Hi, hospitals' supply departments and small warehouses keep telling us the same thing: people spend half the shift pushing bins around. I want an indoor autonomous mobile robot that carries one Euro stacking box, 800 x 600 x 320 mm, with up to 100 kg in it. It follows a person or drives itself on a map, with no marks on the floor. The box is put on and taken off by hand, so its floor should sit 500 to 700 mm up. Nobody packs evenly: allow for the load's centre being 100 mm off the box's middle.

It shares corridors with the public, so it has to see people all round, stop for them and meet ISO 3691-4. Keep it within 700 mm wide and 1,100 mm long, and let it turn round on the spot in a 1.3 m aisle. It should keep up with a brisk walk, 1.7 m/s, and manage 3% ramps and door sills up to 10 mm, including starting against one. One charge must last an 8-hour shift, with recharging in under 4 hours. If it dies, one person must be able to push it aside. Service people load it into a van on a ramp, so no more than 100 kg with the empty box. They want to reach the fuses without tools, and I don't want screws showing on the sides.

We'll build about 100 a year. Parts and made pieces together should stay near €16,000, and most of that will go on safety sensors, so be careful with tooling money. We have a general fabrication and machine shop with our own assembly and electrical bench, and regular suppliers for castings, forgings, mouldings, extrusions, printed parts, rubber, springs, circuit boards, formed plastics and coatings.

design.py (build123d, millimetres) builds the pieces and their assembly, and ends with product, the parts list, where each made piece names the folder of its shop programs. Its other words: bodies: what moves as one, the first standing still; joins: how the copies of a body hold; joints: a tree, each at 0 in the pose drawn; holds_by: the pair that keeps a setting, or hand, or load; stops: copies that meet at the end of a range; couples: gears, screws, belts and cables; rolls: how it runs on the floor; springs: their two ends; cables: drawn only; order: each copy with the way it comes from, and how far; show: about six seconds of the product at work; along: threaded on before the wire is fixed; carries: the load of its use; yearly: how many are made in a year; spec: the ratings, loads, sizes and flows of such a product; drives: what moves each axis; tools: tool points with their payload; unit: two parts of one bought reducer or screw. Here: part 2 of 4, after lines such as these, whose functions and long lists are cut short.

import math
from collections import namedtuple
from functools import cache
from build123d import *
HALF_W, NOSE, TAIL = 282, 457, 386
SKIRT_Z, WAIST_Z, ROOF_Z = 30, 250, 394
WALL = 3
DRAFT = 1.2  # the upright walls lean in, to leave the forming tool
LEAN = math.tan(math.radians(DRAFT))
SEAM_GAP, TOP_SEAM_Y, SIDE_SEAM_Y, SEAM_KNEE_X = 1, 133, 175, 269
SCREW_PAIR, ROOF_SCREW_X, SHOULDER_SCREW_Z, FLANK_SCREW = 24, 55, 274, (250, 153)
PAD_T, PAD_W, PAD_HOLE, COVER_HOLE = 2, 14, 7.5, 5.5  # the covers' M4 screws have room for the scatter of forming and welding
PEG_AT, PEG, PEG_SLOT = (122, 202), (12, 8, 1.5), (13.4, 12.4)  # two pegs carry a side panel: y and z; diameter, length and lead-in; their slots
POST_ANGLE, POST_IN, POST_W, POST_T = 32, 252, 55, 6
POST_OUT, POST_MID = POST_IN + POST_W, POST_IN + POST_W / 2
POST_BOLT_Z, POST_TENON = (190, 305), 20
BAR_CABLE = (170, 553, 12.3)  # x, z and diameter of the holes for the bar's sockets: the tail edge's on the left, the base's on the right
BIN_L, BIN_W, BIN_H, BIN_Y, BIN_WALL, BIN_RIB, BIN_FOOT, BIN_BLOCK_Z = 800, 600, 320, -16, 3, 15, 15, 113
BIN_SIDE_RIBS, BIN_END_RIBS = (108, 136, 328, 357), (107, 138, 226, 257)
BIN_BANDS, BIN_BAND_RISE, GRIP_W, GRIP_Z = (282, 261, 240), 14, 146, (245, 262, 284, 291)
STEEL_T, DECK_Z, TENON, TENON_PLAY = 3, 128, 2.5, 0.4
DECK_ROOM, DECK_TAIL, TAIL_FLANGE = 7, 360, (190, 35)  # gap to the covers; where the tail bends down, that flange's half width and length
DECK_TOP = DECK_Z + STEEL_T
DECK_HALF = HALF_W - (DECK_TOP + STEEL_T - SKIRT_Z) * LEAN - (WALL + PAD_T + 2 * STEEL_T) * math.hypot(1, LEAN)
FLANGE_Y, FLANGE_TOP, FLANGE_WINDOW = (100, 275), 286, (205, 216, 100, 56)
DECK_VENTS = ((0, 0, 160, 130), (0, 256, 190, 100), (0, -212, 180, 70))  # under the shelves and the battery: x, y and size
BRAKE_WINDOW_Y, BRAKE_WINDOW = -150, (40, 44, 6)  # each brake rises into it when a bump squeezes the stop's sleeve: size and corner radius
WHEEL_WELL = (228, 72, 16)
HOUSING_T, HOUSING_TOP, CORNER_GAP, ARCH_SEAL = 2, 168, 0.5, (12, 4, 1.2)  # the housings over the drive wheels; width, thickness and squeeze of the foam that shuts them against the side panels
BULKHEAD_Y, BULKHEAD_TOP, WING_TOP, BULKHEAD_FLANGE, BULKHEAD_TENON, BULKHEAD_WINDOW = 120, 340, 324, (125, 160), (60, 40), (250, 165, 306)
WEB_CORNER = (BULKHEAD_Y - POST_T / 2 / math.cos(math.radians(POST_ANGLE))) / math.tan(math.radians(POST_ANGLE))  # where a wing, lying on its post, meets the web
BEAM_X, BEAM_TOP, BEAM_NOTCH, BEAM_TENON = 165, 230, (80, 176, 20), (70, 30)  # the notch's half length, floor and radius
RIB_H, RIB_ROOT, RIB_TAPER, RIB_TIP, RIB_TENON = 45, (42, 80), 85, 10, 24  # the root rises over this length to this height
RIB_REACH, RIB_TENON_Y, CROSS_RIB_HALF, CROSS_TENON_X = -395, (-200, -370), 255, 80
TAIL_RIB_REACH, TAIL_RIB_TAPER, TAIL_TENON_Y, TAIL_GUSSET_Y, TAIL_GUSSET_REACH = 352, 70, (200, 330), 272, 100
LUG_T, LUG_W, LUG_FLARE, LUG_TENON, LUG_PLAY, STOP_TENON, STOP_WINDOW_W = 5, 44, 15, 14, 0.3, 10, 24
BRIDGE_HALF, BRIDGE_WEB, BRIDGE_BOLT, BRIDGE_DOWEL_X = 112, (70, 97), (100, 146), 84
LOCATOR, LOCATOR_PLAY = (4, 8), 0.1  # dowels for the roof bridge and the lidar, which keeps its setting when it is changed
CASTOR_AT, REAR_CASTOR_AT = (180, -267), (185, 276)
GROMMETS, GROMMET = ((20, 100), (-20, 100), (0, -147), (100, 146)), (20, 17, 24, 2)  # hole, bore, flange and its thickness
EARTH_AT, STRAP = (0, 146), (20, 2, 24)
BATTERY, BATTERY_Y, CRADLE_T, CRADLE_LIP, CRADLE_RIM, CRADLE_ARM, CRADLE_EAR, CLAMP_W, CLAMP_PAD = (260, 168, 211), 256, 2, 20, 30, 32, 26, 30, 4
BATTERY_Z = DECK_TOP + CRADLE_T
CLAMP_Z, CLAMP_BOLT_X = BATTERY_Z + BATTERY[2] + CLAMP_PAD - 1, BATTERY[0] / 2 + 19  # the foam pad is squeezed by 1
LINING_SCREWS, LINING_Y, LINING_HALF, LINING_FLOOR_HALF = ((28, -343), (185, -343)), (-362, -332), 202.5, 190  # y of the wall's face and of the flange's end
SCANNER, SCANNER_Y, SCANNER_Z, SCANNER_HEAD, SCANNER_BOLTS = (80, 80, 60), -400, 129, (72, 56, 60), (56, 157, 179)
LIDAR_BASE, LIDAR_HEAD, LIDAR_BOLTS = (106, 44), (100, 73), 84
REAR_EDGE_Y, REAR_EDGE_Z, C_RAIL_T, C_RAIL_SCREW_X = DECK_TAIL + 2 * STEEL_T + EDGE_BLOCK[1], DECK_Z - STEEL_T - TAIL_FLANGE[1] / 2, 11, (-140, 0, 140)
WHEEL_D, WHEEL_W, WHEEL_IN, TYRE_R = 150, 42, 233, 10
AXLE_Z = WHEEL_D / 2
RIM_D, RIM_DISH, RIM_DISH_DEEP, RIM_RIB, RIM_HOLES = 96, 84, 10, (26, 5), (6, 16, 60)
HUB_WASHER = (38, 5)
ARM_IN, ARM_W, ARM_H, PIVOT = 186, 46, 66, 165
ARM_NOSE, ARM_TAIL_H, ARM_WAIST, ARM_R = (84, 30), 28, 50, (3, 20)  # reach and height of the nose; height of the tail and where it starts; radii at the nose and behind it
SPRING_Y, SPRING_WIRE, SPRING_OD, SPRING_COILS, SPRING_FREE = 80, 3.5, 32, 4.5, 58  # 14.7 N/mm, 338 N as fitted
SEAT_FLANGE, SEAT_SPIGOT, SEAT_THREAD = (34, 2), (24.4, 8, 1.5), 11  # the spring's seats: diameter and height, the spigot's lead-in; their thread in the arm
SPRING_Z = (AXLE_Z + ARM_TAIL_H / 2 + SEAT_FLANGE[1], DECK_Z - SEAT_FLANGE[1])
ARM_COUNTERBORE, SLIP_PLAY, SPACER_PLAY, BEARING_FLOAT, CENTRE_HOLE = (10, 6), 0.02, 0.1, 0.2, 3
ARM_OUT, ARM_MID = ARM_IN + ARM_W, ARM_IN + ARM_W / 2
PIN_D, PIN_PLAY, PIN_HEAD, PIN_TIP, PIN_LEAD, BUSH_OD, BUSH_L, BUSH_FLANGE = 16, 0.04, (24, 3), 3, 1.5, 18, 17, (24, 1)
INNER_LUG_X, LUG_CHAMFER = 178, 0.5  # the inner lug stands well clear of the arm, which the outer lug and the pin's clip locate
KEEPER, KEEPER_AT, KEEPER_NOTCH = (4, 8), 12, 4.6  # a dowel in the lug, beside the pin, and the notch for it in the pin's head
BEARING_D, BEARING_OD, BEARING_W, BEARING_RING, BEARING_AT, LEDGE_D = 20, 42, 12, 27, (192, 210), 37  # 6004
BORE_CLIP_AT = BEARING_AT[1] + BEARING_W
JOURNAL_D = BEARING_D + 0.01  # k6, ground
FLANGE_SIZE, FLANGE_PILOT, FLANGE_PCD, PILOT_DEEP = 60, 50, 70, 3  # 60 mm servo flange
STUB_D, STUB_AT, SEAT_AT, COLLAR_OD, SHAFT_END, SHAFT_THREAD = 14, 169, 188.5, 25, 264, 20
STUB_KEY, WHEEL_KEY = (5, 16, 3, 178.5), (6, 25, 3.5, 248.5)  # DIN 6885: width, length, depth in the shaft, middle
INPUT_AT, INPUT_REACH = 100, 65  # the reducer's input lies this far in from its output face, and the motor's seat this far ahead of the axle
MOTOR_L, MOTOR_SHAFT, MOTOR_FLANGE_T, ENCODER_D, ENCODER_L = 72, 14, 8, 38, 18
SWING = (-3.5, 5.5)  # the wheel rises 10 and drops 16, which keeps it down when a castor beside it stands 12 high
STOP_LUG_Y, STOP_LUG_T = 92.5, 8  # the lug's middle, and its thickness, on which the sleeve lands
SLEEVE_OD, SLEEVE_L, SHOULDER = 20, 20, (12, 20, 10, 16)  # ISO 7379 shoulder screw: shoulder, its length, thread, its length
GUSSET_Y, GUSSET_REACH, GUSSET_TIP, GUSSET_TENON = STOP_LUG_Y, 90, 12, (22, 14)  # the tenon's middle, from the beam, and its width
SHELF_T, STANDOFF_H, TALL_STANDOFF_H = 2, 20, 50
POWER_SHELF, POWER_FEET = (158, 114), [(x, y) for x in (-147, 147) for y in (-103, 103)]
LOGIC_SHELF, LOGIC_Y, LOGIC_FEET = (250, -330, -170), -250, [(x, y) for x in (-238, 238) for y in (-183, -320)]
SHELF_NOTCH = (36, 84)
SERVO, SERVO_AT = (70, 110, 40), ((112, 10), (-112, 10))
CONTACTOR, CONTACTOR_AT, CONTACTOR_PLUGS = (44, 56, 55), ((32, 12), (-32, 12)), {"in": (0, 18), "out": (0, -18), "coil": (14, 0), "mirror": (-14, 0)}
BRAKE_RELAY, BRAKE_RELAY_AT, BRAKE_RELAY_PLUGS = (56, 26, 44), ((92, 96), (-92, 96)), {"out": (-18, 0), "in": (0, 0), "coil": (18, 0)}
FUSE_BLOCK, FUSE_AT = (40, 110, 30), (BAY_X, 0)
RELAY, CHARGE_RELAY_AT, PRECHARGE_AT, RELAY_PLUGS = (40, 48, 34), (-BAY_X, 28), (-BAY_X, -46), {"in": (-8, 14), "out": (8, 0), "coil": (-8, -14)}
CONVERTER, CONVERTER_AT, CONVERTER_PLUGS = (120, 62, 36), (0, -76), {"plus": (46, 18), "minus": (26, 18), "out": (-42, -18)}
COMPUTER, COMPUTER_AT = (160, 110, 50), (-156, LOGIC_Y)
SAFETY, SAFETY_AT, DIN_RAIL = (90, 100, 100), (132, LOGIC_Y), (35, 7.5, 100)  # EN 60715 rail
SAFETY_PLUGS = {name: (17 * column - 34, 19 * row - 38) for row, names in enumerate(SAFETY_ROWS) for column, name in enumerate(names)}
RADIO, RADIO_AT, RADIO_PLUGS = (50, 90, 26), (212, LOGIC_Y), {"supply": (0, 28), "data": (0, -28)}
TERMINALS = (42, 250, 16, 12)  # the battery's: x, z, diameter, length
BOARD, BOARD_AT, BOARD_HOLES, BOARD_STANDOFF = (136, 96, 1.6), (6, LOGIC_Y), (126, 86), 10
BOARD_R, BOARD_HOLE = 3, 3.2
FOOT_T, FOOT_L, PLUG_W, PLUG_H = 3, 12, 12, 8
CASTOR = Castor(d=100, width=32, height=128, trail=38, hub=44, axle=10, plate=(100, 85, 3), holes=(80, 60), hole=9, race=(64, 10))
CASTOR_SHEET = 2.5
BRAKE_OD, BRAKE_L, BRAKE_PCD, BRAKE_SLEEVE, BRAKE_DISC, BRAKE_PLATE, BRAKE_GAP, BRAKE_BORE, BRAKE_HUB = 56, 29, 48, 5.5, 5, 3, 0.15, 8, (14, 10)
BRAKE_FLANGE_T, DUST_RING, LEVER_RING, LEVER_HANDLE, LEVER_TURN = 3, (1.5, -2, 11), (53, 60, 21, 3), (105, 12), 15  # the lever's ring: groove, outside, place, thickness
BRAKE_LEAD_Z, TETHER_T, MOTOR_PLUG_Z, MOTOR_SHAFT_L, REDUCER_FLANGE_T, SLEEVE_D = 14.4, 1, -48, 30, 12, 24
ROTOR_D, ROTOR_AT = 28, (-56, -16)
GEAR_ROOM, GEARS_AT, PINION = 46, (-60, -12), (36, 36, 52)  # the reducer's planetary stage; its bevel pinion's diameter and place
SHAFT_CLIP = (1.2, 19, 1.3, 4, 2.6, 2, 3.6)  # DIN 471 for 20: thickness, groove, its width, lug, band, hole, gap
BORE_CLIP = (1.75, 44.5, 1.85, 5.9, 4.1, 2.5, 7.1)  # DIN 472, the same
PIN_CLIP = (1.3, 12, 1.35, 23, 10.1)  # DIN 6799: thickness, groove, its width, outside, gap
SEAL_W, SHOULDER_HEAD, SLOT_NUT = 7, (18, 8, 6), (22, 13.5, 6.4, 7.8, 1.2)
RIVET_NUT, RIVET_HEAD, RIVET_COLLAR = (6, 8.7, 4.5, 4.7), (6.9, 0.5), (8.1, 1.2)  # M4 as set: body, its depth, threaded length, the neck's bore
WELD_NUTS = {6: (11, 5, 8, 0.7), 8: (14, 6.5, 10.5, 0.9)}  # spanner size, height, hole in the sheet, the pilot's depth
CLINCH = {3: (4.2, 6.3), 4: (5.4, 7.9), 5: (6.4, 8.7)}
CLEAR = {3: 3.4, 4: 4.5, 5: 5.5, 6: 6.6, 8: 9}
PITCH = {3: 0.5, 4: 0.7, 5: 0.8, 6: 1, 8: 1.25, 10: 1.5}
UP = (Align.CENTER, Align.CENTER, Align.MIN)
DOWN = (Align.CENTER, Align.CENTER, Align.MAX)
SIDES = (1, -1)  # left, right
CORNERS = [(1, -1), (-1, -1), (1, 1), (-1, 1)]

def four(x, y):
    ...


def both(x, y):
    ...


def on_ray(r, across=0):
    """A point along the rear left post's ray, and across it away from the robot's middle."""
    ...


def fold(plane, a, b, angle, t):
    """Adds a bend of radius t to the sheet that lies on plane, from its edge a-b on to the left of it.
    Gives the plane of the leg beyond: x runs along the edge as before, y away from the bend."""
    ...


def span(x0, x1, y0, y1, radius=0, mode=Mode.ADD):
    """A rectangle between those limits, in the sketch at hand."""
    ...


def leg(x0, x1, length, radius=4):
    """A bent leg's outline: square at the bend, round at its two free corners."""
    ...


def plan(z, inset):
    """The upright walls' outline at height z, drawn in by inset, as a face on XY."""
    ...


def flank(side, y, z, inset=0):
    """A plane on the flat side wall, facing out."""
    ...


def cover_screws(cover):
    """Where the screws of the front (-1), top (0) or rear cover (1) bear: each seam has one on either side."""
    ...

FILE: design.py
def make_bin():
    half_w, half_l, t = BIN_W / 2, BIN_L / 2, BIN_WALL
    side_wall, end_wall = half_w - BIN_RIB, half_l - BIN_RIB
    with BuildPart() as box:
        with BuildSketch(Plane.YZ):  # arched bands, upright ribs and their blocks on the long sides
            for z in BIN_BANDS:
                with BuildLine():
                    ThreePointArc((-end_wall, z), (0, z + BIN_BAND_RISE), (end_wall, z))
                    Line((end_wall, z), (end_wall, z + t))
                    ThreePointArc((end_wall, z + t), (0, z + BIN_BAND_RISE + t), (-end_wall, z + t))
                    Line((-end_wall, z + t), (-end_wall, z))
                make_face()
            for side in SIDES:
                for y in BIN_SIDE_RIBS:
                    span(side * y - t / 2, side * y + t / 2, BIN_FOOT, BIN_H)
                span(side * BIN_SIDE_RIBS[0], side * BIN_SIDE_RIBS[1], BIN_FOOT, BIN_BLOCK_Z)
                span(side * BIN_SIDE_RIBS[2], side * BIN_SIDE_RIBS[3], BIN_BLOCK_Z - t, BIN_BLOCK_Z)
                span(side * BIN_SIDE_RIBS[3], side * end_wall, BIN_FOOT, BIN_BLOCK_Z)
        extrude(amount=half_w, both=True)
        with BuildSketch(mode=Mode.PRIVATE) as grip:
            with BuildLine():
                ThreePointArc((-GRIP_W / 2, GRIP_Z[1]), (0, GRIP_Z[0]), (GRIP_W / 2, GRIP_Z[1]))
                Line((GRIP_W / 2, GRIP_Z[1]), (GRIP_W / 2, GRIP_Z[3]))
                ThreePointArc((GRIP_W / 2, GRIP_Z[3]), (0, GRIP_Z[2]), (-GRIP_W / 2, GRIP_Z[3]))
                Line((-GRIP_W / 2, GRIP_Z[3]), (-GRIP_W / 2, GRIP_Z[1]))
            make_face()
            fillet(grip.vertices(), 5)
        with BuildSketch(Plane.XZ.offset(end_wall), Plane.XZ.offset(-half_l)):  # the same on the ends, round the hand holes
            add(offset(grip.sketch, t, mode=Mode.PRIVATE))
            span(-GRIP_W / 2 - t, GRIP_W / 2 + t, GRIP_Z[1] + 10, BIN_H)
            for side in SIDES:
                for z in BIN_BANDS:
                    inner = GRIP_W / 2 if z != BIN_BANDS[1] else BIN_END_RIBS[1]
                    rise = BIN_BAND_RISE * (BIN_END_RIBS[3] - inner) / BIN_END_RIBS[3]
                    line = [(side * inner, z + rise), (side * BIN_END_RIBS[3], z), (side * half_w, z)]
                    Polygon(*[*line, *[(x, h + t) for x, h in line[::-1]]][::side], align=None)
                for x in BIN_END_RIBS:
                    span(side * x - t / 2, side * x + t / 2, BIN_FOOT, BIN_H)
                span(side * BIN_END_RIBS[0], side * BIN_END_RIBS[1], BIN_FOOT, BIN_BLOCK_Z)
                span(side * BIN_END_RIBS[2], side * BIN_END_RIBS[3], BIN_BLOCK_Z - t, BIN_BLOCK_Z)
                span(side * BIN_END_RIBS[3], side * half_w, BIN_FOOT, BIN_BLOCK_Z)
        extrude(amount=BIN_RIB)
        for z, h in ((BIN_FOOT, 4), (BIN_H - 5, 5)):  # bottom band and rim
            with Locations((0, 0, z)):
                Box(BIN_W, BIN_L, h, align=UP)
        with BuildSketch():
            RectangleRounded(BIN_W, BIN_L, 12)
        extrude(amount=BIN_H, mode=Mode.INTERSECT)
        foot = 2 * (BIN_RIB + 10)
        for less, z0, z1, mode in ((2 * BIN_RIB, BIN_FOOT, BIN_H, Mode.ADD), (foot, 0, BIN_FOOT, Mode.ADD), (2 * (BIN_RIB + t), BIN_FOOT + 4, BIN_H, Mode.SUBTRACT), (foot + 2 * t, t, BIN_H, Mode.SUBTRACT)):
            with BuildSketch(Plane.XY.offset(z0)):
                RectangleRounded(BIN_W - less, BIN_L - less, 8)
            extrude(amount=z1 - z0, mode=mode)
        extrude(Plane.XZ * grip.sketch, amount=half_l, both=True, mode=Mode.SUBTRACT)
        dimples = [Plane((sx * half_w, sy * y, BIN_BLOCK_Z - 16), z_dir=(sx, 0, 0)) for sx, sy in CORNERS for y in (sum(BIN_SIDE_RIBS[:2]) / 2, BIN_SIDE_RIBS[3] + 14)]
        dimples += [Plane((sx * x, sy * half_l, BIN_BLOCK_Z - 16), z_dir=(0, sy, 0)) for sx, sy in CORNERS for x in (sum(BIN_END_RIBS[:2]) / 2, BIN_END_RIBS[3] + 14)]
        with Locations(*dimples):
            Hole(3.5, 10)
    return box.part


def tyre_seat():
    """The rim's outside, with a rib that the rubber grips."""
    width, rise = RIM_RIB
    with BuildSketch(Plane.XZ) as half:
        span(0, RIM_D / 2, 0, WHEEL_W)
        with Locations((RIM_D / 2, WHEEL_W / 2)):
            Polygon((0, -width / 2 - rise), (rise, -width / 2), (rise, width / 2), (0, width / 2 + rise), align=None)
    return half.sketch


def make_rim():
    count, d, circle = RIM_HOLES
    with BuildPart() as rim:
        revolve(tyre_seat(), Axis.Z)
        with Locations((0, 0, WHEEL_W)):
            CounterBoreHole(BEARING_D / 2, RIM_DISH / 2, RIM_DISH_DEEP)
        chamfer(rim.edges().filter_by(GeomType.CIRCLE).group_by(Axis.Z)[-1].sort_by(SortBy.RADIUS)[0], 1)
        chamfer(rim.edges().filter_by(GeomType.CIRCLE).group_by(Axis.Z)[0].sort_by(SortBy.RADIUS)[0], 0.5)
        with PolarLocations(circle / 2, count, start_angle=30):
            Hole(d / 2)
        Box(BEARING_D / 2 + 2.8, WHEEL_KEY[0], WHEEL_W, align=(Align.MIN, Align.CENTER, Align.MIN), mode=Mode.SUBTRACT)  # DIN 6885 keyway
    return rim.part


def make_tyre():
    with BuildPart() as tyre:
        with BuildSketch(Plane.XZ) as half:
            span(RIM_D / 4, WHEEL_D / 2, 0, WHEEL_W)
            fillet(half.vertices().group_by(Axis.X)[-1], TYRE_R)
        revolve(axis=Axis.Z)
        revolve(tyre_seat(), Axis.Z, mode=Mode.SUBTRACT)
    return tyre.part


def make_hub_washer():
    with BuildPart() as washer:
        Cylinder(HUB_WASHER[0] / 2, HUB_WASHER[1], align=UP)
        chamfer(washer.edges().sort_by(Axis.Z)[-1], 1.5)
        Hole(CLEAR[8] / 2)
    return washer.part


# ---------------------------------------------------------------- welded chassis

LUG_X = (INNER_LUG_X, ARM_OUT + BUSH_FLANGE[1] + LUG_PLAY + LUG_T / 2)
RIB_X = BEAM_X + STEEL_T / 2
CASTOR_PLACES, SPRING_AT = both(*CASTOR_AT) + both(*REAR_CASTOR_AT), both(ARM_MID, SPRING_Y)
CASTOR_BOLTS = [(x + dx, y + dy) for x, y in CASTOR_PLACES for dx, dy in four(CASTOR.holes[0] / 2, CASTOR.holes[1] / 2)]
LINING_HOLES = [(side * x, y) for x, y in LINING_SCREWS for side in SIDES]
COVER_SCREWS = [plane for cover in (-1, 0, 1) for plane in cover_screws(cover)]


def cover_nut_holes(z):
    """For the rivet nuts under the covers' screws, in a piece whose origin is at height z."""
    with Locations(*[Pos(0, 0, -z) * plane.location for plane in COVER_SCREWS]):
        Cylinder(RIVET_NUT[0] / 2, 4 * (WALL + PAD_T), mode=Mode.SUBTRACT)


def make_deck():
    """Everything stands on it or hangs under it; four flanges carry the covers, a fifth the rear sensitive edge. The underside is z = 0."""
    t, (tail, drop) = STEEL_T, TAIL_FLANGE
    slots = [(four(BULKHEAD_TENON[0], BULKHEAD_Y + t / 2), BULKHEAD_TENON[1], t), (four(RIB_X, BEAM_TENON[0]), t, BEAM_TENON[1]),
             ([at for x in LUG_X for at in both(x, PIVOT)], LUG_T, LUG_TENON), (both(ARM_MID, -GUSSET_Y), STOP_TENON, STOP_LUG_T), (four(BEAM_X + t + GUSSET_TENON[0], GUSSET_Y), GUSSET_TENON[1], t),
             ([at for y in RIB_TENON_Y + TAIL_TENON_Y for at in both(RIB_X, y)], t, RIB_TENON), (both(CROSS_TENON_X, CASTOR_AT[1]), RIB_TENON, t), (both(BEAM_X + t + GUSSET_TENON[0], TAIL_GUSSET_Y), GUSSET_TENON[1], t),
             ([Location((x, y), math.copysign(POST_ANGLE, x * y)) for x, y in four(*tuple(on_ray(POST_MID))[:2])], POST_TENON, POST_T)]
    holes = [(GROMMETS, GROMMET[0]), (CASTOR_BOLTS, WELD_NUTS[8][2]), ([*LINING_HOLES, *POWER_FEET, *LOGIC_FEET], CLEAR[5]), ([EARTH_AT, *SPRING_AT], CLINCH[5][0]), (BAY_SCREWS, CLINCH[4][0])]
    with BuildPart() as deck:
        with BuildSketch():
            add(plan(DECK_Z, WALL + DECK_ROOM))
            span(-DECK_HALF, DECK_HALF, -NOSE, DECK_TAIL, mode=Mode.INTERSECT)
            for side in SIDES:
                span(side * WHEEL_WELL[0], side * (HALF_W + WHEEL_WELL[2]), -WHEEL_WELL[1], WHEEL_WELL[1], WHEEL_WELL[2], Mode.SUBTRACT)
            span(-SCANNER[0] / 2 - 2, SCANNER[0] / 2 + 2, -NOSE, SCANNER_BACK + 2, 3, Mode.SUBTRACT)
            for x, y, w, h in DECK_VENTS:
                with Locations((x, y)):
                    RectangleRounded(w, h, 15, mode=Mode.SUBTRACT)
            with Locations(*both(ARM_IN - INPUT_AT, BRAKE_WINDOW_Y)):
                RectangleRounded(*BRAKE_WINDOW, mode=Mode.SUBTRACT)
            for places, w, h in slots:
                with Locations(*places):
                    Rectangle(w + TENON_PLAY, h + TENON_PLAY, mode=Mode.SUBTRACT)
            for places, d in holes:
                with Locations(*places):
                    Circle(d / 2, mode=Mode.SUBTRACT)
        extrude(amount=t)
        for side, end in CORNERS:
            ends = sorted((end * y for y in FLANGE_Y), reverse=side > 0)
            with BuildSketch(fold(Plane.XY, *[(side * DECK_HALF, y) for y in ends], 90 + DRAFT, t)):
                leg(*[-side * y for y in ends], FLANGE_TOP - DECK_TOP - t, 8)
                with Locations((-side * end * FLANGE_WINDOW[0], FLANGE_WINDOW[1] - DECK_TOP - t)):
                    RectangleRounded(*FLANGE_WINDOW[2:], 10, mode=Mode.SUBTRACT)
            extrude(amount=t)
        with BuildSketch(fold(Plane.XY, (-tail, DECK_TAIL), (tail, DECK_TAIL), -90, t)):
            leg(-tail, tail, drop)
            shelf_holes(([(x, drop / 2) for x in C_RAIL_SCREW_X], CLEAR[5]), ([(GROMMETS[3][0], drop / 2)], BAR_CABLE[2]))  # the edge's screws, and its lead with the plug
        extrude(amount=t)
        cover_nut_holes(DECK_Z)
        with BuildSketch(*[Pos(0, 0, -DECK_Z) * flank(side, end * PEG_AT[0], PEG_AT[1]).location for side, end in CORNERS]):
            SlotOverall(*PEG_SLOT)
        extrude(amount=-2 * (WALL + PAD_T), mode=Mode.SUBTRACT)
    return deck.part


def make_bulkhead():
    """Its wings take two posts, its top flange the roof bridge. The inner face is z = 0, the edge on the deck y = 0."""
    t, (flange, reach), (window, sill, lintel) = STEEL_T, BULKHEAD_FLANGE, BULKHEAD_WINDOW
    tangent = 2 * t * math.tan(math.radians(POST_ANGLE / 2))
    half, wing_h, height = WEB_CORNER - tangent, WING_TOP - DECK_TOP, BULKHEAD_TOP - DECK_TOP - 2 * t
    wing_start = Vector(WEB_CORNER, BULKHEAD_Y).dot(on_ray(1)) + tangent
    with BuildPart() as bulkhead:
        with BuildSketch() as web:
            span(-half, half, 0, wing_h)
            span(-flange, flange, 0, height)
            fillet([corner for corner in web.vertices() if (abs(corner.X), corner.Y) == (flange, wing_h)], height - wing_h - 1)
            with GridLocations(2 * BULKHEAD_TENON[0], 0, 2, 1):
                Rectangle(BULKHEAD_TENON[1], 2 * TENON)
            span(-window / 2, window / 2, sill - DECK_TOP, lintel - DECK_TOP, 20, Mode.SUBTRACT)
        extrude(amount=t)
        with BuildSketch(fold(Plane.XY, (-flange, height), (flange, height), 90, t)):
            leg(-flange, flange, reach - BULKHEAD_Y - 2 * t)
            with Locations(*[(side * BRIDGE_BOLT[0], BRIDGE_BOLT[1] - BULKHEAD_Y - 2 * t) for side in SIDES]):
                Circle(WELD_NUTS[6][2] / 2, mode=Mode.SUBTRACT)
            with Locations((BRIDGE_DOWEL_X, BRIDGE_BOLT[1] - BULKHEAD_Y - 2 * t)):
                Circle(LOCATOR[0] / 2, mode=Mode.SUBTRACT)
        extrude(amount=t)
        for side in SIDES:
            with BuildSketch(fold(Plane.XY, *[(side * half, wing_h), (side * half, 0)][::side], POST_ANGLE, t)):
                span(0, -side * wing_h, 0, POST_OUT - wing_start)
                with Locations(*[(-side * (z - DECK_TOP), POST_MID - wing_start) for z in POST_BOLT_Z]):
                    Circle(CLEAR[8] / 2, mode=Mode.SUBTRACT)
            extrude(amount=t)
    return bulkhead.part


def make_side_beam():
    """Ties the bulkheads together. It is low in the middle, so that the drives and contactors come out through the side panel's opening."""
    half, floor, r = BEAM_NOTCH
    with BuildPart() as beam:
        with BuildSketch():
            span(-BULKHEAD_Y, BULKHEAD_Y, 0, BEAM_TOP - DECK_TOP)
            span(-half, half, floor - DECK_TOP, BEAM_TOP, r, Mode.SUBTRACT)
            with GridLocations(2 * BEAM_TENON[0], 0, 2, 1):
                Rectangle(BEAM_TENON[1], 2 * TENON)
        extrude(amount=STEEL_T)
    return beam.part


def rib_outline(reach, taper, tenons):
    """From a bulkhead to reach, in the sketch at hand."""
    end, (rise, height) = math.copysign(1, reach), RIB_ROOT
    root = end * (BULKHEAD_Y + STEEL_T)
    corners = [(reach, 0), (root, 0), (root, height), (root + end * rise, RIB_H), (reach - end * taper, RIB_H), (reach, RIB_TIP)]
    add(Face(Wire.make_polygon(corners if end < 0 else corners[::-1])))
    for y in tenons:
        span(y - RIB_TENON / 2, y + RIB_TENON / 2, -TENON, TENON)


def make_castor_rib():
    """Carries a side beam on ahead of the bulkhead, over a front castor; a slot halves it with the cross rib."""
    with BuildPart() as rib:
        with BuildSketch():
            rib_outline(RIB_REACH, RIB_TAPER, RIB_TENON_Y)
            with Locations((CASTOR_AT[1], RIB_H)):
                Rectangle(STEEL_T + TENON_PLAY / 2, RIB_H, mode=Mode.SUBTRACT)
        extrude(amount=STEEL_T / 2, both=True)
    return rib.part


def make_tail_rib():
    """Carries a side beam on behind the bulkhead, past the pivot lugs and over a rear castor."""
    with BuildPart() as rib:
        with BuildSketch():
            rib_outline(TAIL_RIB_REACH, TAIL_RIB_TAPER, TAIL_TENON_Y)
        extrude(amount=STEEL_T / 2, both=True)
    return rib.part


def make_cross_rib():
    """Over both front castors; it keeps their king pins upright."""
    half, knee = CROSS_RIB_HALF, CASTOR_AT[0]
    with BuildPart() as rib:
        with BuildSketch():
            Polygon((-half, 0), (half, 0), (half, RIB_TIP), (knee, RIB_H), (-knee, RIB_H), (-half, RIB_TIP), align=None)
            with Locations(*both(CROSS_TENON_X, 0)):
                Rectangle(RIB_TENON, 2 * TENON)
            with Locations(*both(RIB_X, 0)):
                Rectangle(STEEL_T + TENON_PLAY / 2, RIB_H, mode=Mode.SUBTRACT)
        extrude(amount=STEEL_T / 2, both=True)
    return rib.part


def gusset(reach, height):
    clear = 2 * STEEL_T
    with BuildPart() as plate:
        with BuildSketch():
            Polygon((clear, 0), (reach, 0), (reach, GUSSET_TIP), (GUSSET_TIP, height), (0, height), (0, clear), align=None)
            with Locations((GUSSET_TENON[0], 0)):
                Rectangle(GUSSET_TENON[1], 2 * TENON)
        extrude(amount=STEEL_T)
    return plate.part


def make_gusset():
    """Braces the deck against a side beam, over a stop lug or beside a spring."""
    return gusset(GUSSET_REACH, BEAM_TOP - DECK_TOP)


def make_tail_gusset():
    """Over a rear castor, from the tail rib to the deck's side flange; it keeps the king pin upright."""
    return gusset(TAIL_GUSSET_REACH, RIB_H)


def make_wheel_housing():
    """Shuts a drive wheel off from the electrics; its corners are welded up. The roof's top is z = 0, the inner wall's wet face x = 0."""
    t, (_, foam, squeeze) = HOUSING_T, ARCH_SEAL
    half, wall = WHEEL_WELL[1] - t, HOUSING_TOP - DECK_TOP - 2 * t
    reach = flank(1, 0, HOUSING_TOP, WALL + foam - squeeze).origin.X - WHEEL_WELL[0]
    with BuildPart() as housing:
        with BuildSketch():
            span(t, reach, -half, half)
        extrude(amount=t)
        for end in SIDES:
            with BuildSketch(fold(Plane.XY, *[(t, end * half), (reach, end * half)][::end], 90, t)):
                Polygon(*[(end * x, y) for x, y in ((CORNER_GAP, 0), (reach, 0), (reach + wall * LEAN, wall), (CORNER_GAP, wall))[::end]], align=None)
            extrude(amount=t)
        with BuildSketch(fold(Plane.XY, (t, -half), (t, half), 90, t)):
            span(-half - 2 * t, half + 2 * t, 0, wall)
        extrude(amount=t)
    return housing.part


def make_arch_seal():
    """Stuck to a side panel's back, z = 0, where the wheel housing's edge meets it; about the wheel's centre."""
    width, t, _ = ARCH_SEAL
    half, top, foot = WHEEL_WELL[1] + HOUSING_T / 2, HOUSING_TOP - HOUSING_T / 2 - AXLE_Z, DECK_Z - AXLE_Z
    with BuildPart() as seal:
        with BuildSketch():
            span(-half - width / 2, half + width / 2, foot, top + width / 2, 3)
            span(width / 2 - half, half - width / 2, 0, top - width / 2, 3, Mode.SUBTRACT)
        extrude(amount=-t)
    return seal.part


def make_pivot_lug():
    """It widens to the deck, where it ends beside a tail rib or under the rear bulkhead's wing."""
    touch, height = Vector(LUG_W / 2, 0).rotate(Axis.Z, -LUG_FLARE), DECK_Z - AXLE_Z
    root = touch.X + (height - touch.Y) * math.tan(math.radians(LUG_FLARE))
    with BuildPart() as lug:
        with BuildSketch():
            Circle(LUG_W / 2)
            Polygon((touch.X, touch.Y), (root, height), (-root, height), (-touch.X, touch.Y), align=None)
            span(-LUG_TENON / 2, LUG_TENON / 2, 0, DECK_Z - AXLE_Z + TENON)
            Circle(PIN_D / 2, mode=Mode.SUBTRACT)
            with Locations((-KEEPER_AT, 0)):
                Circle(KEEPER[0] / 2, mode=Mode.SUBTRACT)
        extrude(amount=LUG_T / 2, both=True)
        chamfer(rims(lug, (PIN_D, LUG_T / 2)), LUG_CHAMFER)
    return lug.part


def make_stop_lug():
    """The ends of its window limit the arm's swing."""
    up, down = ((PIVOT + STOP_LUG_Y + STOP_LUG_T / 2) * math.tan(a) + SLEEVE_OD / 2 / math.cos(a) for a in (math.radians(abs(end)) for end in SWING))
    with BuildPart() as lug:
        with BuildSketch():
            span(-LUG_W / 2, LUG_W / 2, -down - (LUG_W - STOP_WINDOW_W) / 2, 0, 8)
            span(-LUG_W / 2, LUG_W / 2, -down / 2, DECK_Z - AXLE_Z)
            span(-STOP_TENON / 2, STOP_TENON / 2, 0, DECK_Z - AXLE_Z + TENON)
            span(-STOP_WINDOW_W / 2, STOP_WINDOW_W / 2, -down, up, 4, Mode.SUBTRACT)
        extrude(amount=STOP_LUG_T / 2, both=True)
    return lug.part


def make_battery_cradle():
    t, x, y = CRADLE_T, BATTERY[0] / 2, BATTERY[1] / 2
    rise = CLAMP_Z - DECK_TOP - 4 * t
    with BuildPart() as cradle:
        with BuildSketch():
            RectangleRounded(2 * x, 2 * y, 6)
            RectangleRounded(2 * (x - CRADLE_RIM), 2 * (y - CRADLE_RIM), 10, mode=Mode.SUBTRACT)
        extrude(amount=t)
        for side in SIDES:
            lip = side * (x - CRADLE_RIM)
            with BuildSketch(fold(Plane.XY, (-lip, side * y), (lip, side * y), 90, t)):
                leg(-lip, lip, CRADLE_LIP - 2 * t)
            extrude(amount=t)
            upright = fold(Plane.XY, (side * x, side * CRADLE_ARM / 2), (side * x, -side * CRADLE_ARM / 2), 90, t)
            with BuildSketch(upright):
                span(-CRADLE_ARM / 2, CRADLE_ARM / 2, 0, rise)
            extrude(amount=t)
            with BuildSketch(fold(upright, (-CRADLE_ARM / 2, rise), (CRADLE_ARM / 2, rise), -90, t)):
                leg(-CRADLE_ARM / 2, CRADLE_ARM / 2, CRADLE_EAR)
                with Locations((0, CLAMP_BOLT_X - x - 3 * t)):
                    Circle(CLINCH[5][0] / 2, mode=Mode.SUBTRACT)
            extrude(amount=t)
    return cradle.part


def make_clamp_bar():
    with BuildPart() as bar:
        with BuildSketch():
            RectangleRounded(2 * CLAMP_BOLT_X + CRADLE_EAR, CLAMP_W, 4)
            with GridLocations(2 * CLAMP_BOLT_X, 0, 2, 1):
                Circle(CLEAR[5] / 2, mode=Mode.SUBTRACT)
        extrude(amount=STEEL_T)
    return bar.part


def make_clamp_pad():
    with BuildPart() as foam:
        with BuildSketch():
            RectangleRounded(BATTERY[0] - 2 * CRADLE_RIM, CLAMP_W, 4)
        extrude(amount=-CLAMP_PAD)
    return foam.part


BRIDGE_DOWELS, LIDAR_DOWELS = [(-end * BRIDGE_DOWEL_X, end * BRIDGE_BOLT[1]) for end in (-1, 1)], both(LIDAR_BOLTS / 2, 0)


def make_roof_bridge():
    """Carries the lidar, and on two raised flanges the roof seams of the covers."""
    t, (half, web_y), reach = STEEL_T, BRIDGE_WEB, BULKHEAD_FLANGE[1]
    edge, rise = web_y - 2 * t, ROOF_Z - WALL - PAD_T - BULKHEAD_TOP - 4 * t
    with BuildPart() as bridge:
        with BuildSketch():
            RectangleRounded(2 * BRIDGE_HALF, 2 * reach, 6)
            for side, end in CORNERS:
                span(0, side * (half + 1), end * edge, end * 2 * reach, mode=Mode.SUBTRACT)
                span(side * half, side * (half + 4), end * (edge - 4), end * 2 * reach, 1.9, Mode.SUBTRACT)  # relief
            shelf_holes((four(*BRIDGE_BOLT), CLEAR[6]), (four(LIDAR_BOLTS / 2, LIDAR_BOLTS / 2), CLEAR[5]), (BRIDGE_DOWELS, LOCATOR[0] + LOCATOR_PLAY), (LIDAR_DOWELS, LOCATOR[0]))
        extrude(amount=t)
        for end in SIDES:
            web = fold(Plane.XY, (-end * half, end * edge), (end * half, end * edge), 90, t)
            with BuildSketch(web):
                span(-half, half, 0, rise)
            extrude(amount=t)
            with BuildSketch(fold(web, (-half, rise), (half, rise), -90, t)):
                leg(-half, half, TOP_SEAM_Y + SCREW_PAIR / 2 + 2 * RIVET_NUT[0] - web_y - t)
            extrude(amount=t)
        cover_nut_holes(BULKHEAD_TOP)
    return bridge.part


def make_earth_strap():
    """Conductive rubber: touches the floor to lead off static. The deck is left bare where it is screwed on."""
    w, t, foot = STRAP
    with BuildPart() as strap:
        with BuildSketch(Plane.YZ) as side:
            span(-foot / 2, foot / 2, -t, 0)
            span(foot / 2 - t, foot / 2, -DECK_Z, 0)
            fillet(side.vertices().group_by(Axis.Y)[-1].sort_by(Axis.X)[-1], t)
        extrude(amount=w / 2, both=True)
        Hole(CLEAR[5] / 2)
    return strap.part


# ---------------------------------------------------------------- drive unit: z runs outward along the axle, x to the rear

MOTOR_SEAT = Plane((-INPUT_REACH, 0, -INPUT_AT), (0, 0, 1), (1, 0, 0))  # on the reducer: z runs along the motor's shaft, x outward

BRAKE_AT = -MOTOR_L - BRAKE_FLANGE_T
FLANGE_BOLTS = four(*[FLANGE_PCD / 2 * math.sqrt(0.5)] * 2)
BRAKE_BOLTS = [tuple(Vector(BRAKE_PCD / 2, 0).rotate(Axis.Z, a))[:2] for a in (0, 120, 240)]


def turned(*steps):
    """Adds a round body about Z from steps of (diameter, from, to)."""
    for d, z0, z1 in steps:
        with Locations((0, 0, z0)):
            Cylinder(d / 2, z1 - z0, align=UP)


def bored(*steps):
    for d, z0, z1 in steps:
        with Locations((0, 0, z0)):
            Cylinder(d / 2, z1 - z0, align=UP, mode=Mode.SUBTRACT)


def rims(part, *circles):
    """The round edges about Z given as (diameter, z)."""
    return [e for e in part.edges().filter_by(GeomType.CIRCLE) for d, z in circles if abs(2 * e.radius - d) < 1e-3 and (e.arc_center - Vector(0, 0, z)).length < 1e-3]


def centre_hole(z):
    """For the tailstock, in an end that looks down."""
    with Locations((0, 0, z)):
        Cone(CENTRE_HOLE * math.tan(math.radians(30)), 0, CENTRE_HOLE, align=UP, mode=Mode.SUBTRACT)


def key_seat(d, key):
    """The floor of a shaft's keyway."""
    return Plane((d / 2 - key[2], 0, key[3]), (0, 0, 1), (1, 0, 0))


def spline_bar(reach, width, z0, z1, mode=Mode.ADD):
    """A bought shaft's key, or the keyway of a bought hub."""
    with Locations((0, 0, z0)):
        Box(reach, width, z1 - z0, align=(Align.MIN, Align.CENTER, Align.MIN), mode=mode)


SEAT_FACES = [Plane((SPRING_Y, side * ARM_TAIL_H / 2, ARM_W / 2), z_dir=(0, side, 0)) for side in SIDES]  # on the swing arm's tail


def make_swing_arm():
    """The reducer's face is z = 0. A thread for the spring's seat above and below lets one piece serve both sides."""
    seat, clip = BEARING_AT[0] - BEARING_FLOAT - ARM_IN, BORE_CLIP_AT - ARM_IN
    nose, nose_h = ARM_NOSE
    half = [(PIVOT, ARM_TAIL_H / 2), (ARM_WAIST, ARM_TAIL_H / 2), (ARM_H / 2, ARM_H / 2), (-ARM_H / 2, ARM_H / 2), (-nose, nose_h / 2)]
    with BuildPart() as arm:
        with BuildSketch() as outline:
            Polygon(*half, *[(x, -y) for x, y in half[::-1]], align=None)
            fillet(outline.vertices().filter_by_position(Axis.X, -ARM_WAIST, ARM_WAIST + 1), ARM_R[1])
            fillet(outline.vertices().group_by(Axis.X)[0], ARM_R[0])
            with Locations((PIVOT, 0)):
                Circle(ARM_TAIL_H / 2)
                Circle(BUSH_OD / 2, mode=Mode.SUBTRACT)
        extrude(amount=ARM_W)
        bored((FLANGE_PILOT, 0, PILOT_DEEP), (LEDGE_D, 0, seat), (BEARING_OD, seat, ARM_W), (BORE_CLIP[1], clip, clip + BORE_CLIP[2]))
        mouths = [e for e in arm.edges().filter_by(GeomType.CIRCLE) if abs(e.radius - BUSH_OD / 2) < 1e-3 and abs(e.arc_center.X - PIVOT) < 1e-3]
        chamfer(mouths + rims(arm, (FLANGE_PILOT, 0), (BEARING_OD, ARM_W)), 0.5)
        with Locations(*[(x, y, ARM_W) for x, y in FLANGE_BOLTS]):
            CounterBoreHole(CLEAR[5] / 2, ARM_COUNTERBORE[0] / 2, ARM_COUNTERBORE[1])
        with Locations(*SEAT_FACES):
            CounterBoreHole((5 - PITCH[5]) / 2, 2.5, SEAT_THREAD, ARM_TAIL_H / 2)  # M5; the tap drills meet
        with Locations(Plane((-nose, 0, ARM_W / 2), z_dir=(-1, 0, 0))):
            Hole(SHOULDER[2] / 2, SHOULDER[3] + 3)  # M10
    return arm.part


def make_spring_seat():
    """Screwed to the swing arm or under the deck, z = 0; its spigot centres the spring."""
    d, height, lead = SEAT_SPIGOT
    with BuildPart() as seat:
        turned((SEAT_FLANGE[0], 0, SEAT_FLANGE[1]), (d, 0, height))
        chamfer(rims(seat, (d, height)), lead)
        bored((CLEAR[5], 0, height))
    return seat.part


def make_wheel_spring():
    return ring(SPRING_OD, SPRING_OD - 2 * SPRING_WIRE, SPRING_Z[1] - SPRING_Z[0])


def make_wheel_shaft():
    """Its inner end is z = 0."""
    clip_at, (_, groove, groove_w, *_) = BEARING_AT[0] - STUB_AT, SHAFT_CLIP
    seat, collar, wheel, end = (z - STUB_AT for z in (SEAT_AT, BORE_CLIP_AT, WHEEL_IN, SHAFT_END))
    stub_d, wheel_d = STUB_D - SLIP_PLAY, BEARING_D - SLIP_PLAY
    with BuildPart() as shaft:
        turned((stub_d, 0, seat), (JOURNAL_D, seat, clip_at - groove_w), (groove, clip_at - groove_w, clip_at), (JOURNAL_D, clip_at, collar), (COLLAR_OD, collar, wheel), (wheel_d, wheel, end))
        chamfer(rims(shaft, (stub_d, 0), (JOURNAL_D, seat), (COLLAR_OD, collar), (COLLAR_OD, wheel), (wheel_d, end)), 0.5)
        for d, key in ((STUB_D, STUB_KEY), (BEARING_D, WHEEL_KEY)):
            with BuildSketch(Pos(0, 0, -STUB_AT) * key_seat(d, key).location):
                SlotOverall(key[1], key[0])
            extrude(amount=key[0], mode=Mode.SUBTRACT)
        bored((8, end - SHAFT_THREAD, end))  # M8
        centre_hole(0)
    return shaft.part


PIN_GRIP, PIN_L = LUG_T + ARM_W + 2 * (BUSH_FLANGE[1] + LUG_PLAY), LUG_X[1] - LUG_X[0] + LUG_T + PIN_TIP


def make_pivot_pin():
    """The head bears on z = 0; its notch keeps the pin still in the lugs, so that only the bushes wear. Head and clip hold the arm to the outer lug; the tip floats in the inner one."""
    d, end, (_, groove, groove_w, *_) = PIN_D - PIN_PLAY, -PIN_L, PIN_CLIP
    with BuildPart() as pin:
        turned((PIN_HEAD[0], 0, PIN_HEAD[1]), (d, -PIN_GRIP, 0), (groove, -PIN_GRIP - groove_w, -PIN_GRIP), (d, end, -PIN_GRIP - groove_w))
        chamfer(rims(pin, PIN_HEAD), 0.8)
        chamfer(rims(pin, (d, end)), PIN_LEAD)
        centre_hole(end)
        with BuildSketch():
            SlotCenterPoint((-KEEPER_AT - KEEPER_NOTCH, 0), (0.5 - KEEPER_AT, 0), KEEPER_NOTCH)
        extrude(amount=PIN_HEAD[1], mode=Mode.SUBTRACT)
    return pin.part


def make_bearing_spacer():
    """Between the two inner rings, which are pressed onto the shaft before it goes into the arm."""
    length = BEARING_AT[1] - BEARING_AT[0] - BEARING_W
    with BuildPart() as spacer:
        turned((COLLAR_OD, 0, length))
        bored((BEARING_D + SPACER_PLAY, 0, length))
        chamfer(rims(spacer, (COLLAR_OD, 0), (COLLAR_OD, length)), 0.3)
    return spacer.part


def ring(outer, inner, height):
    with BuildPart() as part:
        turned((outer, 0, height))
        bored((inner, 0, height))
    return part.part


def make_stop_sleeve():
    """Rubber of 90 Shore A, captive between the arm and the screw's head."""
    return ring(SLEEVE_OD, SHOULDER[0], SLEEVE_L)


def make_inner_ring():
    return ring(BEARING_RING, BEARING_D, BEARING_W)


def make_outer_ring():
    return ring(BEARING_OD, BEARING_RING + 0.6, BEARING_W)


def make_seal():
    """The air side is z = 0."""
    r, outer, w = COLLAR_OD / 2, BEARING_OD / 2, SEAL_W
    with BuildPart() as seal:
        with BuildSketch(Plane.XZ):
            Polygon((r + 1.5, 0), (outer, 0), (outer, w), (outer - 2.2, w), (outer - 2.2, 2), (r + 2.2, 2), (r + 2.2, w - 0.4), (r + 1.6, w - 0.4), (r, w - 2), (r + 1.5, 2), align=None)
        revolve(axis=Axis.Z)
    return seal.part


def make_bush():
    """The flange seats on z = 0."""
    d, t = BUSH_FLANGE
    with BuildPart() as bush:
        turned((d, 0, t), (BUSH_OD, t - BUSH_L, 0))
        bored((PIN_D, t - BUSH_L, t))
    return bush.part


def make_key(key):
    with BuildPart() as part:
        with BuildSketch():
            SlotOverall(key[1], key[0])
        extrude(amount=key[0])
    return part.part


def make_shaft_clip():
    """Sprung into its groove; the gap is at -y."""
    t, groove, _, lug, width, hole, gap = SHAFT_CLIP
    r, across = groove / 2, gap / 2 + hole
    with BuildPart() as clip:
        with BuildSketch():
            with Locations((0, 0.2 * width)):
                Circle(r + 0.8 * width)
            span(-across - hole, across + hole, -r - lug, -r / 2)
            Circle(r + lug, mode=Mode.INTERSECT)
            Circle(r, mode=Mode.SUBTRACT)
            span(-gap / 2, gap / 2, -groove, 0, mode=Mode.SUBTRACT)
            with Locations(*[(side * across, -math.sqrt((r + lug - hole) ** 2 - across**2)) for side in SIDES]):
                Circle(hole / 2, mode=Mode.SUBTRACT)
        extrude(amount=t)
    return clip.part


def make_bore_clip():
    t, groove, _, lug, width, hole, gap = BORE_CLIP
    r, across = groove / 2, gap / 2 + hole
    with BuildPart() as clip:
        with BuildSketch():
            Circle(groove)
            with Locations((0, -0.2 * width)):
                Circle(r - 0.8 * width, mode=Mode.SUBTRACT)
            span(-across - hole, across + hole, -r, -math.sqrt((r - lug) ** 2 - (gap / 2) ** 2))
            Circle(r, mode=Mode.INTERSECT)
            span(-gap / 2, gap / 2, -groove, 0, mode=Mode.SUBTRACT)
            with Locations(*[(side * across, -math.sqrt((r - lug + hole) ** 2 - across**2)) for side in SIDES]):
                Circle(hole / 2, mode=Mode.SUBTRACT)
        extrude(amount=t)
    return clip.part


def make_pin_clip():
    """The gap is at +x."""
    t, groove, _, outside, gap = PIN_CLIP
    with BuildPart() as clip:
        with BuildSketch():
            Circle(outside / 2)
            Circle(groove / 2, mode=Mode.SUBTRACT)
            span(0, outside, -gap / 2, gap / 2, mode=Mode.SUBTRACT)
        extrude(amount=t)
    return clip.part


def make_reducer_case():
    """The output face is z = 0. A bevel stage turns the drive, so that the motor lies along the robot."""
    with BuildPart() as case:
        with BuildSketch(Plane.XY, MOTOR_SEAT.offset(REDUCER_FLANGE_T)):
            RectangleRounded(FLANGE_SIZE, FLANGE_SIZE, 4)
            with Locations(*FLANGE_BOLTS):
                Circle(2.5, mode=Mode.SUBTRACT)  # M5
        extrude(amount=-REDUCER_FLANGE_T)
        with BuildSketch(Plane.XY.offset(-INPUT_AT)):
            RectangleRounded(FLANGE_SIZE, FLANGE_SIZE, 4)
        extrude(amount=FLANGE_SIZE / 2, both=True)
        turned((FLANGE_SIZE - 2, -INPUT_AT, 0), (FLANGE_PILOT - SLIP_PLAY, 0, PILOT_DEEP - 0.5))
        with Locations(MOTOR_SEAT):
            turned((FLANGE_SIZE - 2, 0, INPUT_REACH))
            bored((FLANGE_PILOT, 0, PILOT_DEEP), (SLEEVE_D + 0.2, 0, INPUT_REACH + SLEEVE_D), (PINION[0] + 1, PINION[1] - 0.1, PINION[2] + 0.1))
        bored((SLEEVE_D - 2, -INPUT_AT, GEARS_AT[0]), (GEAR_ROOM + 1, GEARS_AT[0] - 0.1, GEARS_AT[1] + 0.1), (SLEEVE_D + 0.2, GEARS_AT[1], PILOT_DEEP))
    return case.part


def make_reducer_input():
    with BuildPart() as pinion:
        turned((SLEEVE_D, PILOT_DEEP + 1, INPUT_REACH + SLEEVE_D - 0.1), PINION)
        bored((MOTOR_SHAFT, 0, MOTOR_SHAFT_L + 1))
        spline_bar(MOTOR_SHAFT / 2 + 2.3, STUB_KEY[0], 0, MOTOR_SHAFT_L + 1, Mode.SUBTRACT)
    return pinion.part


def make_reducer_output():
    floor = STUB_AT - ARM_IN - 1
    with BuildPart() as carrier:
        turned((STUB_D, SLEEVE_D / 2 + 0.5 - INPUT_AT, GEARS_AT[0]), (GEAR_ROOM, *GEARS_AT), (SLEEVE_D, GEARS_AT[1], SEAT_AT - ARM_IN - 0.5))
        bored((STUB_D, floor, PILOT_DEEP))
        spline_bar(STUB_D / 2 + 2.3, STUB_KEY[0], floor, PILOT_DEEP, Mode.SUBTRACT)
    return carrier.part


def make_motor_case():
    """The flange's face is z = 0; the plug looks inward."""
    with BuildPart() as case:
        with BuildSketch():
            RectangleRounded(FLANGE_SIZE, FLANGE_SIZE, 4)
            with Locations(*FLANGE_BOLTS):
                Circle(CLEAR[5] / 2, mode=Mode.SUBTRACT)
        extrude(amount=-MOTOR_FLANGE_T)
        with BuildSketch():
            RegularPolygon(FLANGE_SIZE / 2, 8, major_radius=False, rotation=22.5)
        extrude(amount=-MOTOR_L)
        turned((FLANGE_PILOT - SLIP_PLAY, 0, PILOT_DEEP - 0.5))
        with Locations((-FLANGE_SIZE / 2, 0, MOTOR_PLUG_Z)):
            Box(2 * PLUG_H, 16, 22)
        bored((MOTOR_SHAFT + 0.2, -MOTOR_L, PILOT_DEEP), (ROTOR_D + 1, ROTOR_AT[0] - 0.1, ROTOR_AT[1] + 0.1))
        with Locations(*[(x, y, -MOTOR_L) for x, y in BRAKE_BOLTS]):
            Cylinder(1.5, 8, align=UP, mode=Mode.SUBTRACT)  # M3
    return case.part


def make_motor_rotor():
    """Keyed at both ends; the rear one carries brake and encoder."""
    with BuildPart() as rotor:
        turned((ROTOR_D, *ROTOR_AT), (MOTOR_SHAFT, 1 - MOTOR_L, MOTOR_SHAFT_L), (BRAKE_BORE, 2 + BRAKE_AT - BRAKE_L - ENCODER_L, 1 - MOTOR_L))
        spline_bar(MOTOR_SHAFT / 2 + 2, STUB_KEY[0], 8, MOTOR_SHAFT_L - 2)
        spline_bar(BRAKE_BORE / 2 + 0.8, 2, 1 + BRAKE_AT - BRAKE_HUB[1], BRAKE_AT - 1)
    return rotor.part


def round_bolts(d, z0, z1, mode):
    with Locations(*[(x, y, z0) for x, y in BRAKE_BOLTS]):
        Cylinder(d / 2, z1 - z0, align=UP, mode=mode)


def make_brake_flange():
    """The ground steel face that the disc runs on, z = 0; it lies on the motor's back."""
    with BuildPart() as flange:
        turned((BRAKE_OD, -BRAKE_FLANGE_T, 0))
        bored((BRAKE_HUB[0] + 1, -BRAKE_FLANGE_T, 0))
        round_bolts(3.2, -BRAKE_FLANGE_T, 0, Mode.SUBTRACT)
    return flange.part


def make_brake_body():
    """It stands on its flange, z = 0, on three sleeves that set the air gap."""
    coil, (groove, _, at, t) = BRAKE_DISC + BRAKE_PLATE + BRAKE_GAP, LEVER_RING
    with BuildPart() as body:
        turned((BRAKE_OD, coil, at - 0.1), (groove, coil, BRAKE_L), (BRAKE_OD, at + t + 0.1, BRAKE_L))
        round_bolts(BRAKE_SLEEVE, 0, coil, Mode.ADD)
        bored((BRAKE_HUB[0] + 1, 0, BRAKE_L))
        round_bolts(3.2, 0, BRAKE_L, Mode.SUBTRACT)
    return body.part


def make_brake_dust_ring():
    t, z0, z1 = DUST_RING
    with BuildPart() as cover:
        turned((BRAKE_OD + 2 * t, z0, z1))
        bored((BRAKE_OD, z0, z1))
    return cover.part


def make_brake_lever():
    """Pressed down, it latches with the armature drawn back, so that a dead robot can be pushed. Its handle lies behind the side panel."""
    (groove, outside, at, t), (reach, width) = LEVER_RING, LEVER_HANDLE
    with BuildPart() as lever:
        with BuildSketch(Plane.XY.offset(at)):
            Circle(outside / 2)
            span(0, reach, -width / 2, width / 2, 5)
            Circle(groove / 2 + 0.1, mode=Mode.SUBTRACT)
        extrude(amount=t)
    return lever.part


def make_brake_plate():
    z0, z1 = BRAKE_DISC, BRAKE_DISC + BRAKE_PLATE
    with BuildPart() as plate:
        turned((BRAKE_OD - 1, z0, z1))
        bored((BRAKE_HUB[0] + 1, z0, z1))
        round_bolts(BRAKE_SLEEVE + 0.4, z0, z1, Mode.SUBTRACT)
    return plate.part


def make_brake_rotor():
    with BuildPart() as rotor:
        turned((BRAKE_PCD - BRAKE_SLEEVE - 2, 0, BRAKE_DISC), (BRAKE_HUB[0], 0, BRAKE_HUB[1]))
        bored((BRAKE_BORE, 0, BRAKE_HUB[1]))
        spline_bar(BRAKE_BORE / 2 + 1, 2, 0, BRAKE_HUB[1], Mode.SUBTRACT)
    return rotor.part


def make_encoder_case():
    """Its tether plate lies on the brake, z = 0, under the brake's screws."""
    with BuildPart() as case:
        turned((BRAKE_OD, 0, TETHER_T), (ENCODER_D, 0, ENCODER_L))
        bored((BRAKE_HUB[0] + 0.2, 0, ENCODER_L))
        round_bolts(3.2, 0, TETHER_T, Mode.SUBTRACT)
    return case.part


def make_encoder_hub():
    return ring(BRAKE_HUB[0], BRAKE_BORE, ENCODER_L)


# ---------------------------------------------------------------- castors: the plate's top is z = 0, the wheel trails at -x


def castor_hub(size):
    return Location((-size.trail, 0, size.d / 2 - size.height), (90, 0, 0))


def make_castor_plate(size):
    (length, width, t), (race, race_h) = size.plate, size.race
    rivet = -t - race_h - CASTOR_SHEET - 0.2
    with BuildPart() as plate:
        with BuildSketch():
            RectangleRounded(length, width, 2.5 * t)
            with GridLocations(*size.holes, 2, 2):
                Circle(size.hole / 2, mode=Mode.SUBTRACT)
        extrude(amount=-t)
        with Locations((0, 0, -t)):
            Cone(0.46 * race, 0.36 * race, 0.48 * race_h, align=DOWN)
        turned((size.axle + 2, rivet, -t), (size.axle + 8, rivet - 3, rivet))  # king pin, riveted under the fork
    return plate.part


def make_castor_fork(size):
    (race, race_h), t, axle = size.race, CASTOR_SHEET, castor_hub(size).position
    crown, boss = -size.plate[2] - race_h, 1.3 * size.axle
    with BuildPart() as fork:
        with BuildSketch(Plane.YZ):
            span(-size.hub / 2 - t, size.hub / 2 + t, -2 * size.height, crown, 2.5 * t)
            span(-size.hub / 2, size.hub / 2, t - 2 * size.height, crown - t, 1.5 * t, Mode.SUBTRACT)
        extrude(amount=size.d, both=True)
        with BuildSketch(Plane.XZ):
            Polygon((race / 2, crown), (-race / 2, crown), (axle.X - boss, axle.Z), (axle.X + 0.7 * boss, axle.Z - 0.7 * boss), (race / 2, crown - race_h), align=None)
            with Locations((axle.X, axle.Z)):
                Circle(boss + 0.5)
        extrude(amount=size.d, both=True, mode=Mode.INTERSECT)
        with Locations((0, 0, crown)):
            Cone(race / 2, 0.46 * race, race_h / 2, align=UP)
            Cylinder(size.axle / 2 + 1.1, 3 * race_h, mode=Mode.SUBTRACT)
        with Locations(castor_hub(size)):
            Cylinder(size.axle / 2, size.hub + 2 * t + 1.6 * size.axle)
        with BuildSketch(*[Plane((axle.X, side * (size.hub / 2 + t), axle.Z), (1, 0, 0), (0, side, 0)) for side in SIDES]):
            RegularPolygon(0.8 * size.axle, 6, major_radius=False)
        extrude(amount=0.65 * size.axle)
    return fork.part


def make_castor_wheel(size):
    with BuildPart() as wheel:
        with Locations(castor_hub(size)):
            Cylinder(size.d / 2, size.width)
            fillet(wheel.edges().filter_by(GeomType.CIRCLE), 0.16 * size.width)
            with Locations(*[(0, 0, side * size.width / 2) for side in SIDES]):  # the rim lies in from the tread
                Cylinder(0.38 * size.d, 0.06 * size.width, mode=Mode.SUBTRACT)
                Cylinder(0.33 * size.d, 0.6 * size.width, mode=Mode.SUBTRACT)
            Cylinder(size.axle + 1, size.hub - 0.4)
            Cylinder(size.axle / 2 + 0.1, 2 * size.hub, mode=Mode.SUBTRACT)
    return wheel.part


# ---------------------------------------------------------------- electronics


def feet(size, *places):
    """A unit's two screws, at the ends of its longer side."""
    reach = max(size[:2]) / 2 + FOOT_L / 2
    return [(x + side * reach * (size[0] > size[1]), y + side * reach * (size[0] < size[1])) for x, y in places for side in SIDES]


POWER_SCREWS = feet(SERVO, *SERVO_AT) + feet(CONTACTOR, *CONTACTOR_AT) + feet(BRAKE_RELAY, *BRAKE_RELAY_AT) + feet(CONVERTER, CONVERTER_AT)
BAY_SCREWS = feet(FUSE_BLOCK, FUSE_AT) + feet(RELAY, CHARGE_RELAY_AT, PRECHARGE_AT)
LOGIC_SCREWS = feet(COMPUTER, COMPUTER_AT) + feet(RADIO, RADIO_AT)
RAIL_SCREWS = [(SAFETY_AT[0] + side * (DIN_RAIL[2] - FOOT_L) / 2, SAFETY_AT[1]) for side in SIDES]
BOARD_SCREWS = [(BOARD_AT[0] + x, BOARD_AT[1] + y) for x, y in four(BOARD_HOLES[0] / 2, BOARD_HOLES[1] / 2)]


def shelf_holes(*patterns):
    for places, d in patterns:
        with Locations(*places):
            Circle(d / 2, mode=Mode.SUBTRACT)


def make_power_shelf():
    with BuildPart() as shelf:
        with BuildSketch():
            RectangleRounded(2 * POWER_SHELF[0], 2 * POWER_SHELF[1], 6)
            span(-SHELF_NOTCH[0], SHELF_NOTCH[0], SHELF_NOTCH[1], 2 * POWER_SHELF[1], 10, Mode.SUBTRACT)  # the motors' leads rise here
            shelf_holes((POWER_FEET, CLEAR[5]), (POWER_SCREWS, CLINCH[4][0]))
        extrude(amount=SHELF_T)
    return shelf.part


def make_logic_shelf():
    half, front, rear = LOGIC_SHELF
    with BuildPart() as shelf:
        with BuildSketch():
            span(-half, half, front, rear, 10)
            shelf_holes((LOGIC_FEET, CLEAR[5]), (LOGIC_SCREWS + RAIL_SCREWS, CLINCH[4][0]), (BOARD_SCREWS, CLINCH[3][0]))
        extrude(amount=SHELF_T)
    return shelf.part


SCANNER_BACK = SCANNER_Y + SCANNER[1] / 2
SCANNER_SCREWS = [(side * SCANNER_BOLTS[0] / 2, z) for z in SCANNER_BOLTS[1:] for side in SIDES]


def make_scanner_bracket():
    """Its foot stands on z = 0, its upright's outer face is y = 0."""
    t, half = SHELF_T, SCANNER[0] / 2 + 2
    with BuildPart() as bracket:
        with BuildSketch(Plane.XY.shift_origin((0, 2 * t, 0))):
            leg(-half, half, LINING_Y[1] - SCANNER_BACK - 2 * t)
            shelf_holes(([(x, y - SCANNER_BACK - 2 * t) for x, y in LINING_HOLES[:2]], CLEAR[5]))
        extrude(amount=t)
        with BuildSketch(fold(Plane.XY, (half, 2 * t), (-half, 2 * t), 90, t)):
            leg(-half, half, SCANNER_Z + SCANNER[2] - DECK_TOP - 2 * t)
            shelf_holes(([(x, z - DECK_TOP - 2 * t) for x, z in SCANNER_SCREWS], CLEAR[5]))
        extrude(amount=t)
    return bracket.part


def make_signal_board():
    with BuildPart() as board:
        with BuildSketch():
            RectangleRounded(*BOARD[:2], BOARD_R)
            with GridLocations(*BOARD_HOLES, 2, 2):
                Circle(BOARD_HOLE / 2, mode=Mode.SUBTRACT)
        extrude(amount=BOARD[2])
    return board.part


def cased(size, plugs):
    """Adds a unit's case, standing on z = 0, with its plugs on top."""
    with BuildSketch(mode=Mode.PRIVATE) as outline:
        RectangleRounded(*size[:2], 3)
    extrude(outline.sketch, amount=size[2])
    with Locations(*[(x, y, size[2]) for x, y in plugs.values()]):
        Box(PLUG_W, PLUG_W, PLUG_H, align=UP)


def make_unit(size, plugs, fins=0):
    """A cased unit on a foot plate, with cooling grooves in its long sides."""
    along_x = size[0] > size[1]
    with BuildPart() as unit:
        cased(size, plugs)
        with BuildSketch():
            RectangleRounded(max(size[:2]) + 2 * FOOT_L, min(size[:2]) - 8, 3, rotation=0 if along_x else 90)
            shelf_holes((feet(size, (0, 0)), CLEAR[4]))
        extrude(amount=FOOT_T)
        if fins:
            with Locations(Location((0, 0, size[2] / 2 + 1), (0, 0, 0 if along_x else 90))):
                with Locations(*[(0, side * min(size[:2]) / 2, 6 * k - 3 * (fins - 1)) for side in SIDES for k in range(fins)]):
                    Box(max(size[:2]) - 12, 6, 3, mode=Mode.SUBTRACT)
    return unit.part


def make_din_rail():
    (width, height, length), t = DIN_RAIL, 1
    with BuildPart() as rail:
        with BuildSketch(Plane.YZ):
            span(4 - width / 2, width / 2 - 4, 0, height)
            span(-width / 2, width / 2, height - t, height)
            span(4 + t - width / 2, width / 2 - 4 - t, t, height, mode=Mode.SUBTRACT)
        extrude(amount=length / 2, both=True)
        with GridLocations(length - FOOT_L, 0, 2, 1):
            Hole(CLEAR[4] / 2)
    return rail.part


def make_safety_controller():
    """Its back lies on the rail, z = 0, and two hooks catch under the rail's edges."""
    width = DIN_RAIL[0]
    with BuildPart() as unit:
        cased(SAFETY, SAFETY_PLUGS)
        with BuildSketch(Plane.YZ):
            span(-width / 2 - 3, width / 2 + 3, -3, 0)
            span(-width / 2, width / 2, -1, 0, mode=Mode.SUBTRACT)
            span(0.7 - width / 2, width / 2 - 0.7, -3, 0, mode=Mode.SUBTRACT)
        extrude(amount=SAFETY[0] / 2 - 4, both=True)
    return unit.part


def make_battery():
    x, z, d, length = TERMINALS
    with BuildPart() as pack:
        Box(*BATTERY, align=UP)
        fillet(pack.edges().filter_by(Axis.Z), 8)
        with Locations(*[Plane((side * x, -BATTERY[1] / 2, z - BATTERY_Z), z_dir=(0, -1, 0)) for side in SIDES]):
            Cylinder(d / 2, length, align=UP)
        with Locations(*[(side * BATTERY[0] / 2, 0, BATTERY[2] - 30) for side in SIDES]):  # hand holds
            Box(30, 110, 24, mode=Mode.SUBTRACT)
    return pack.part
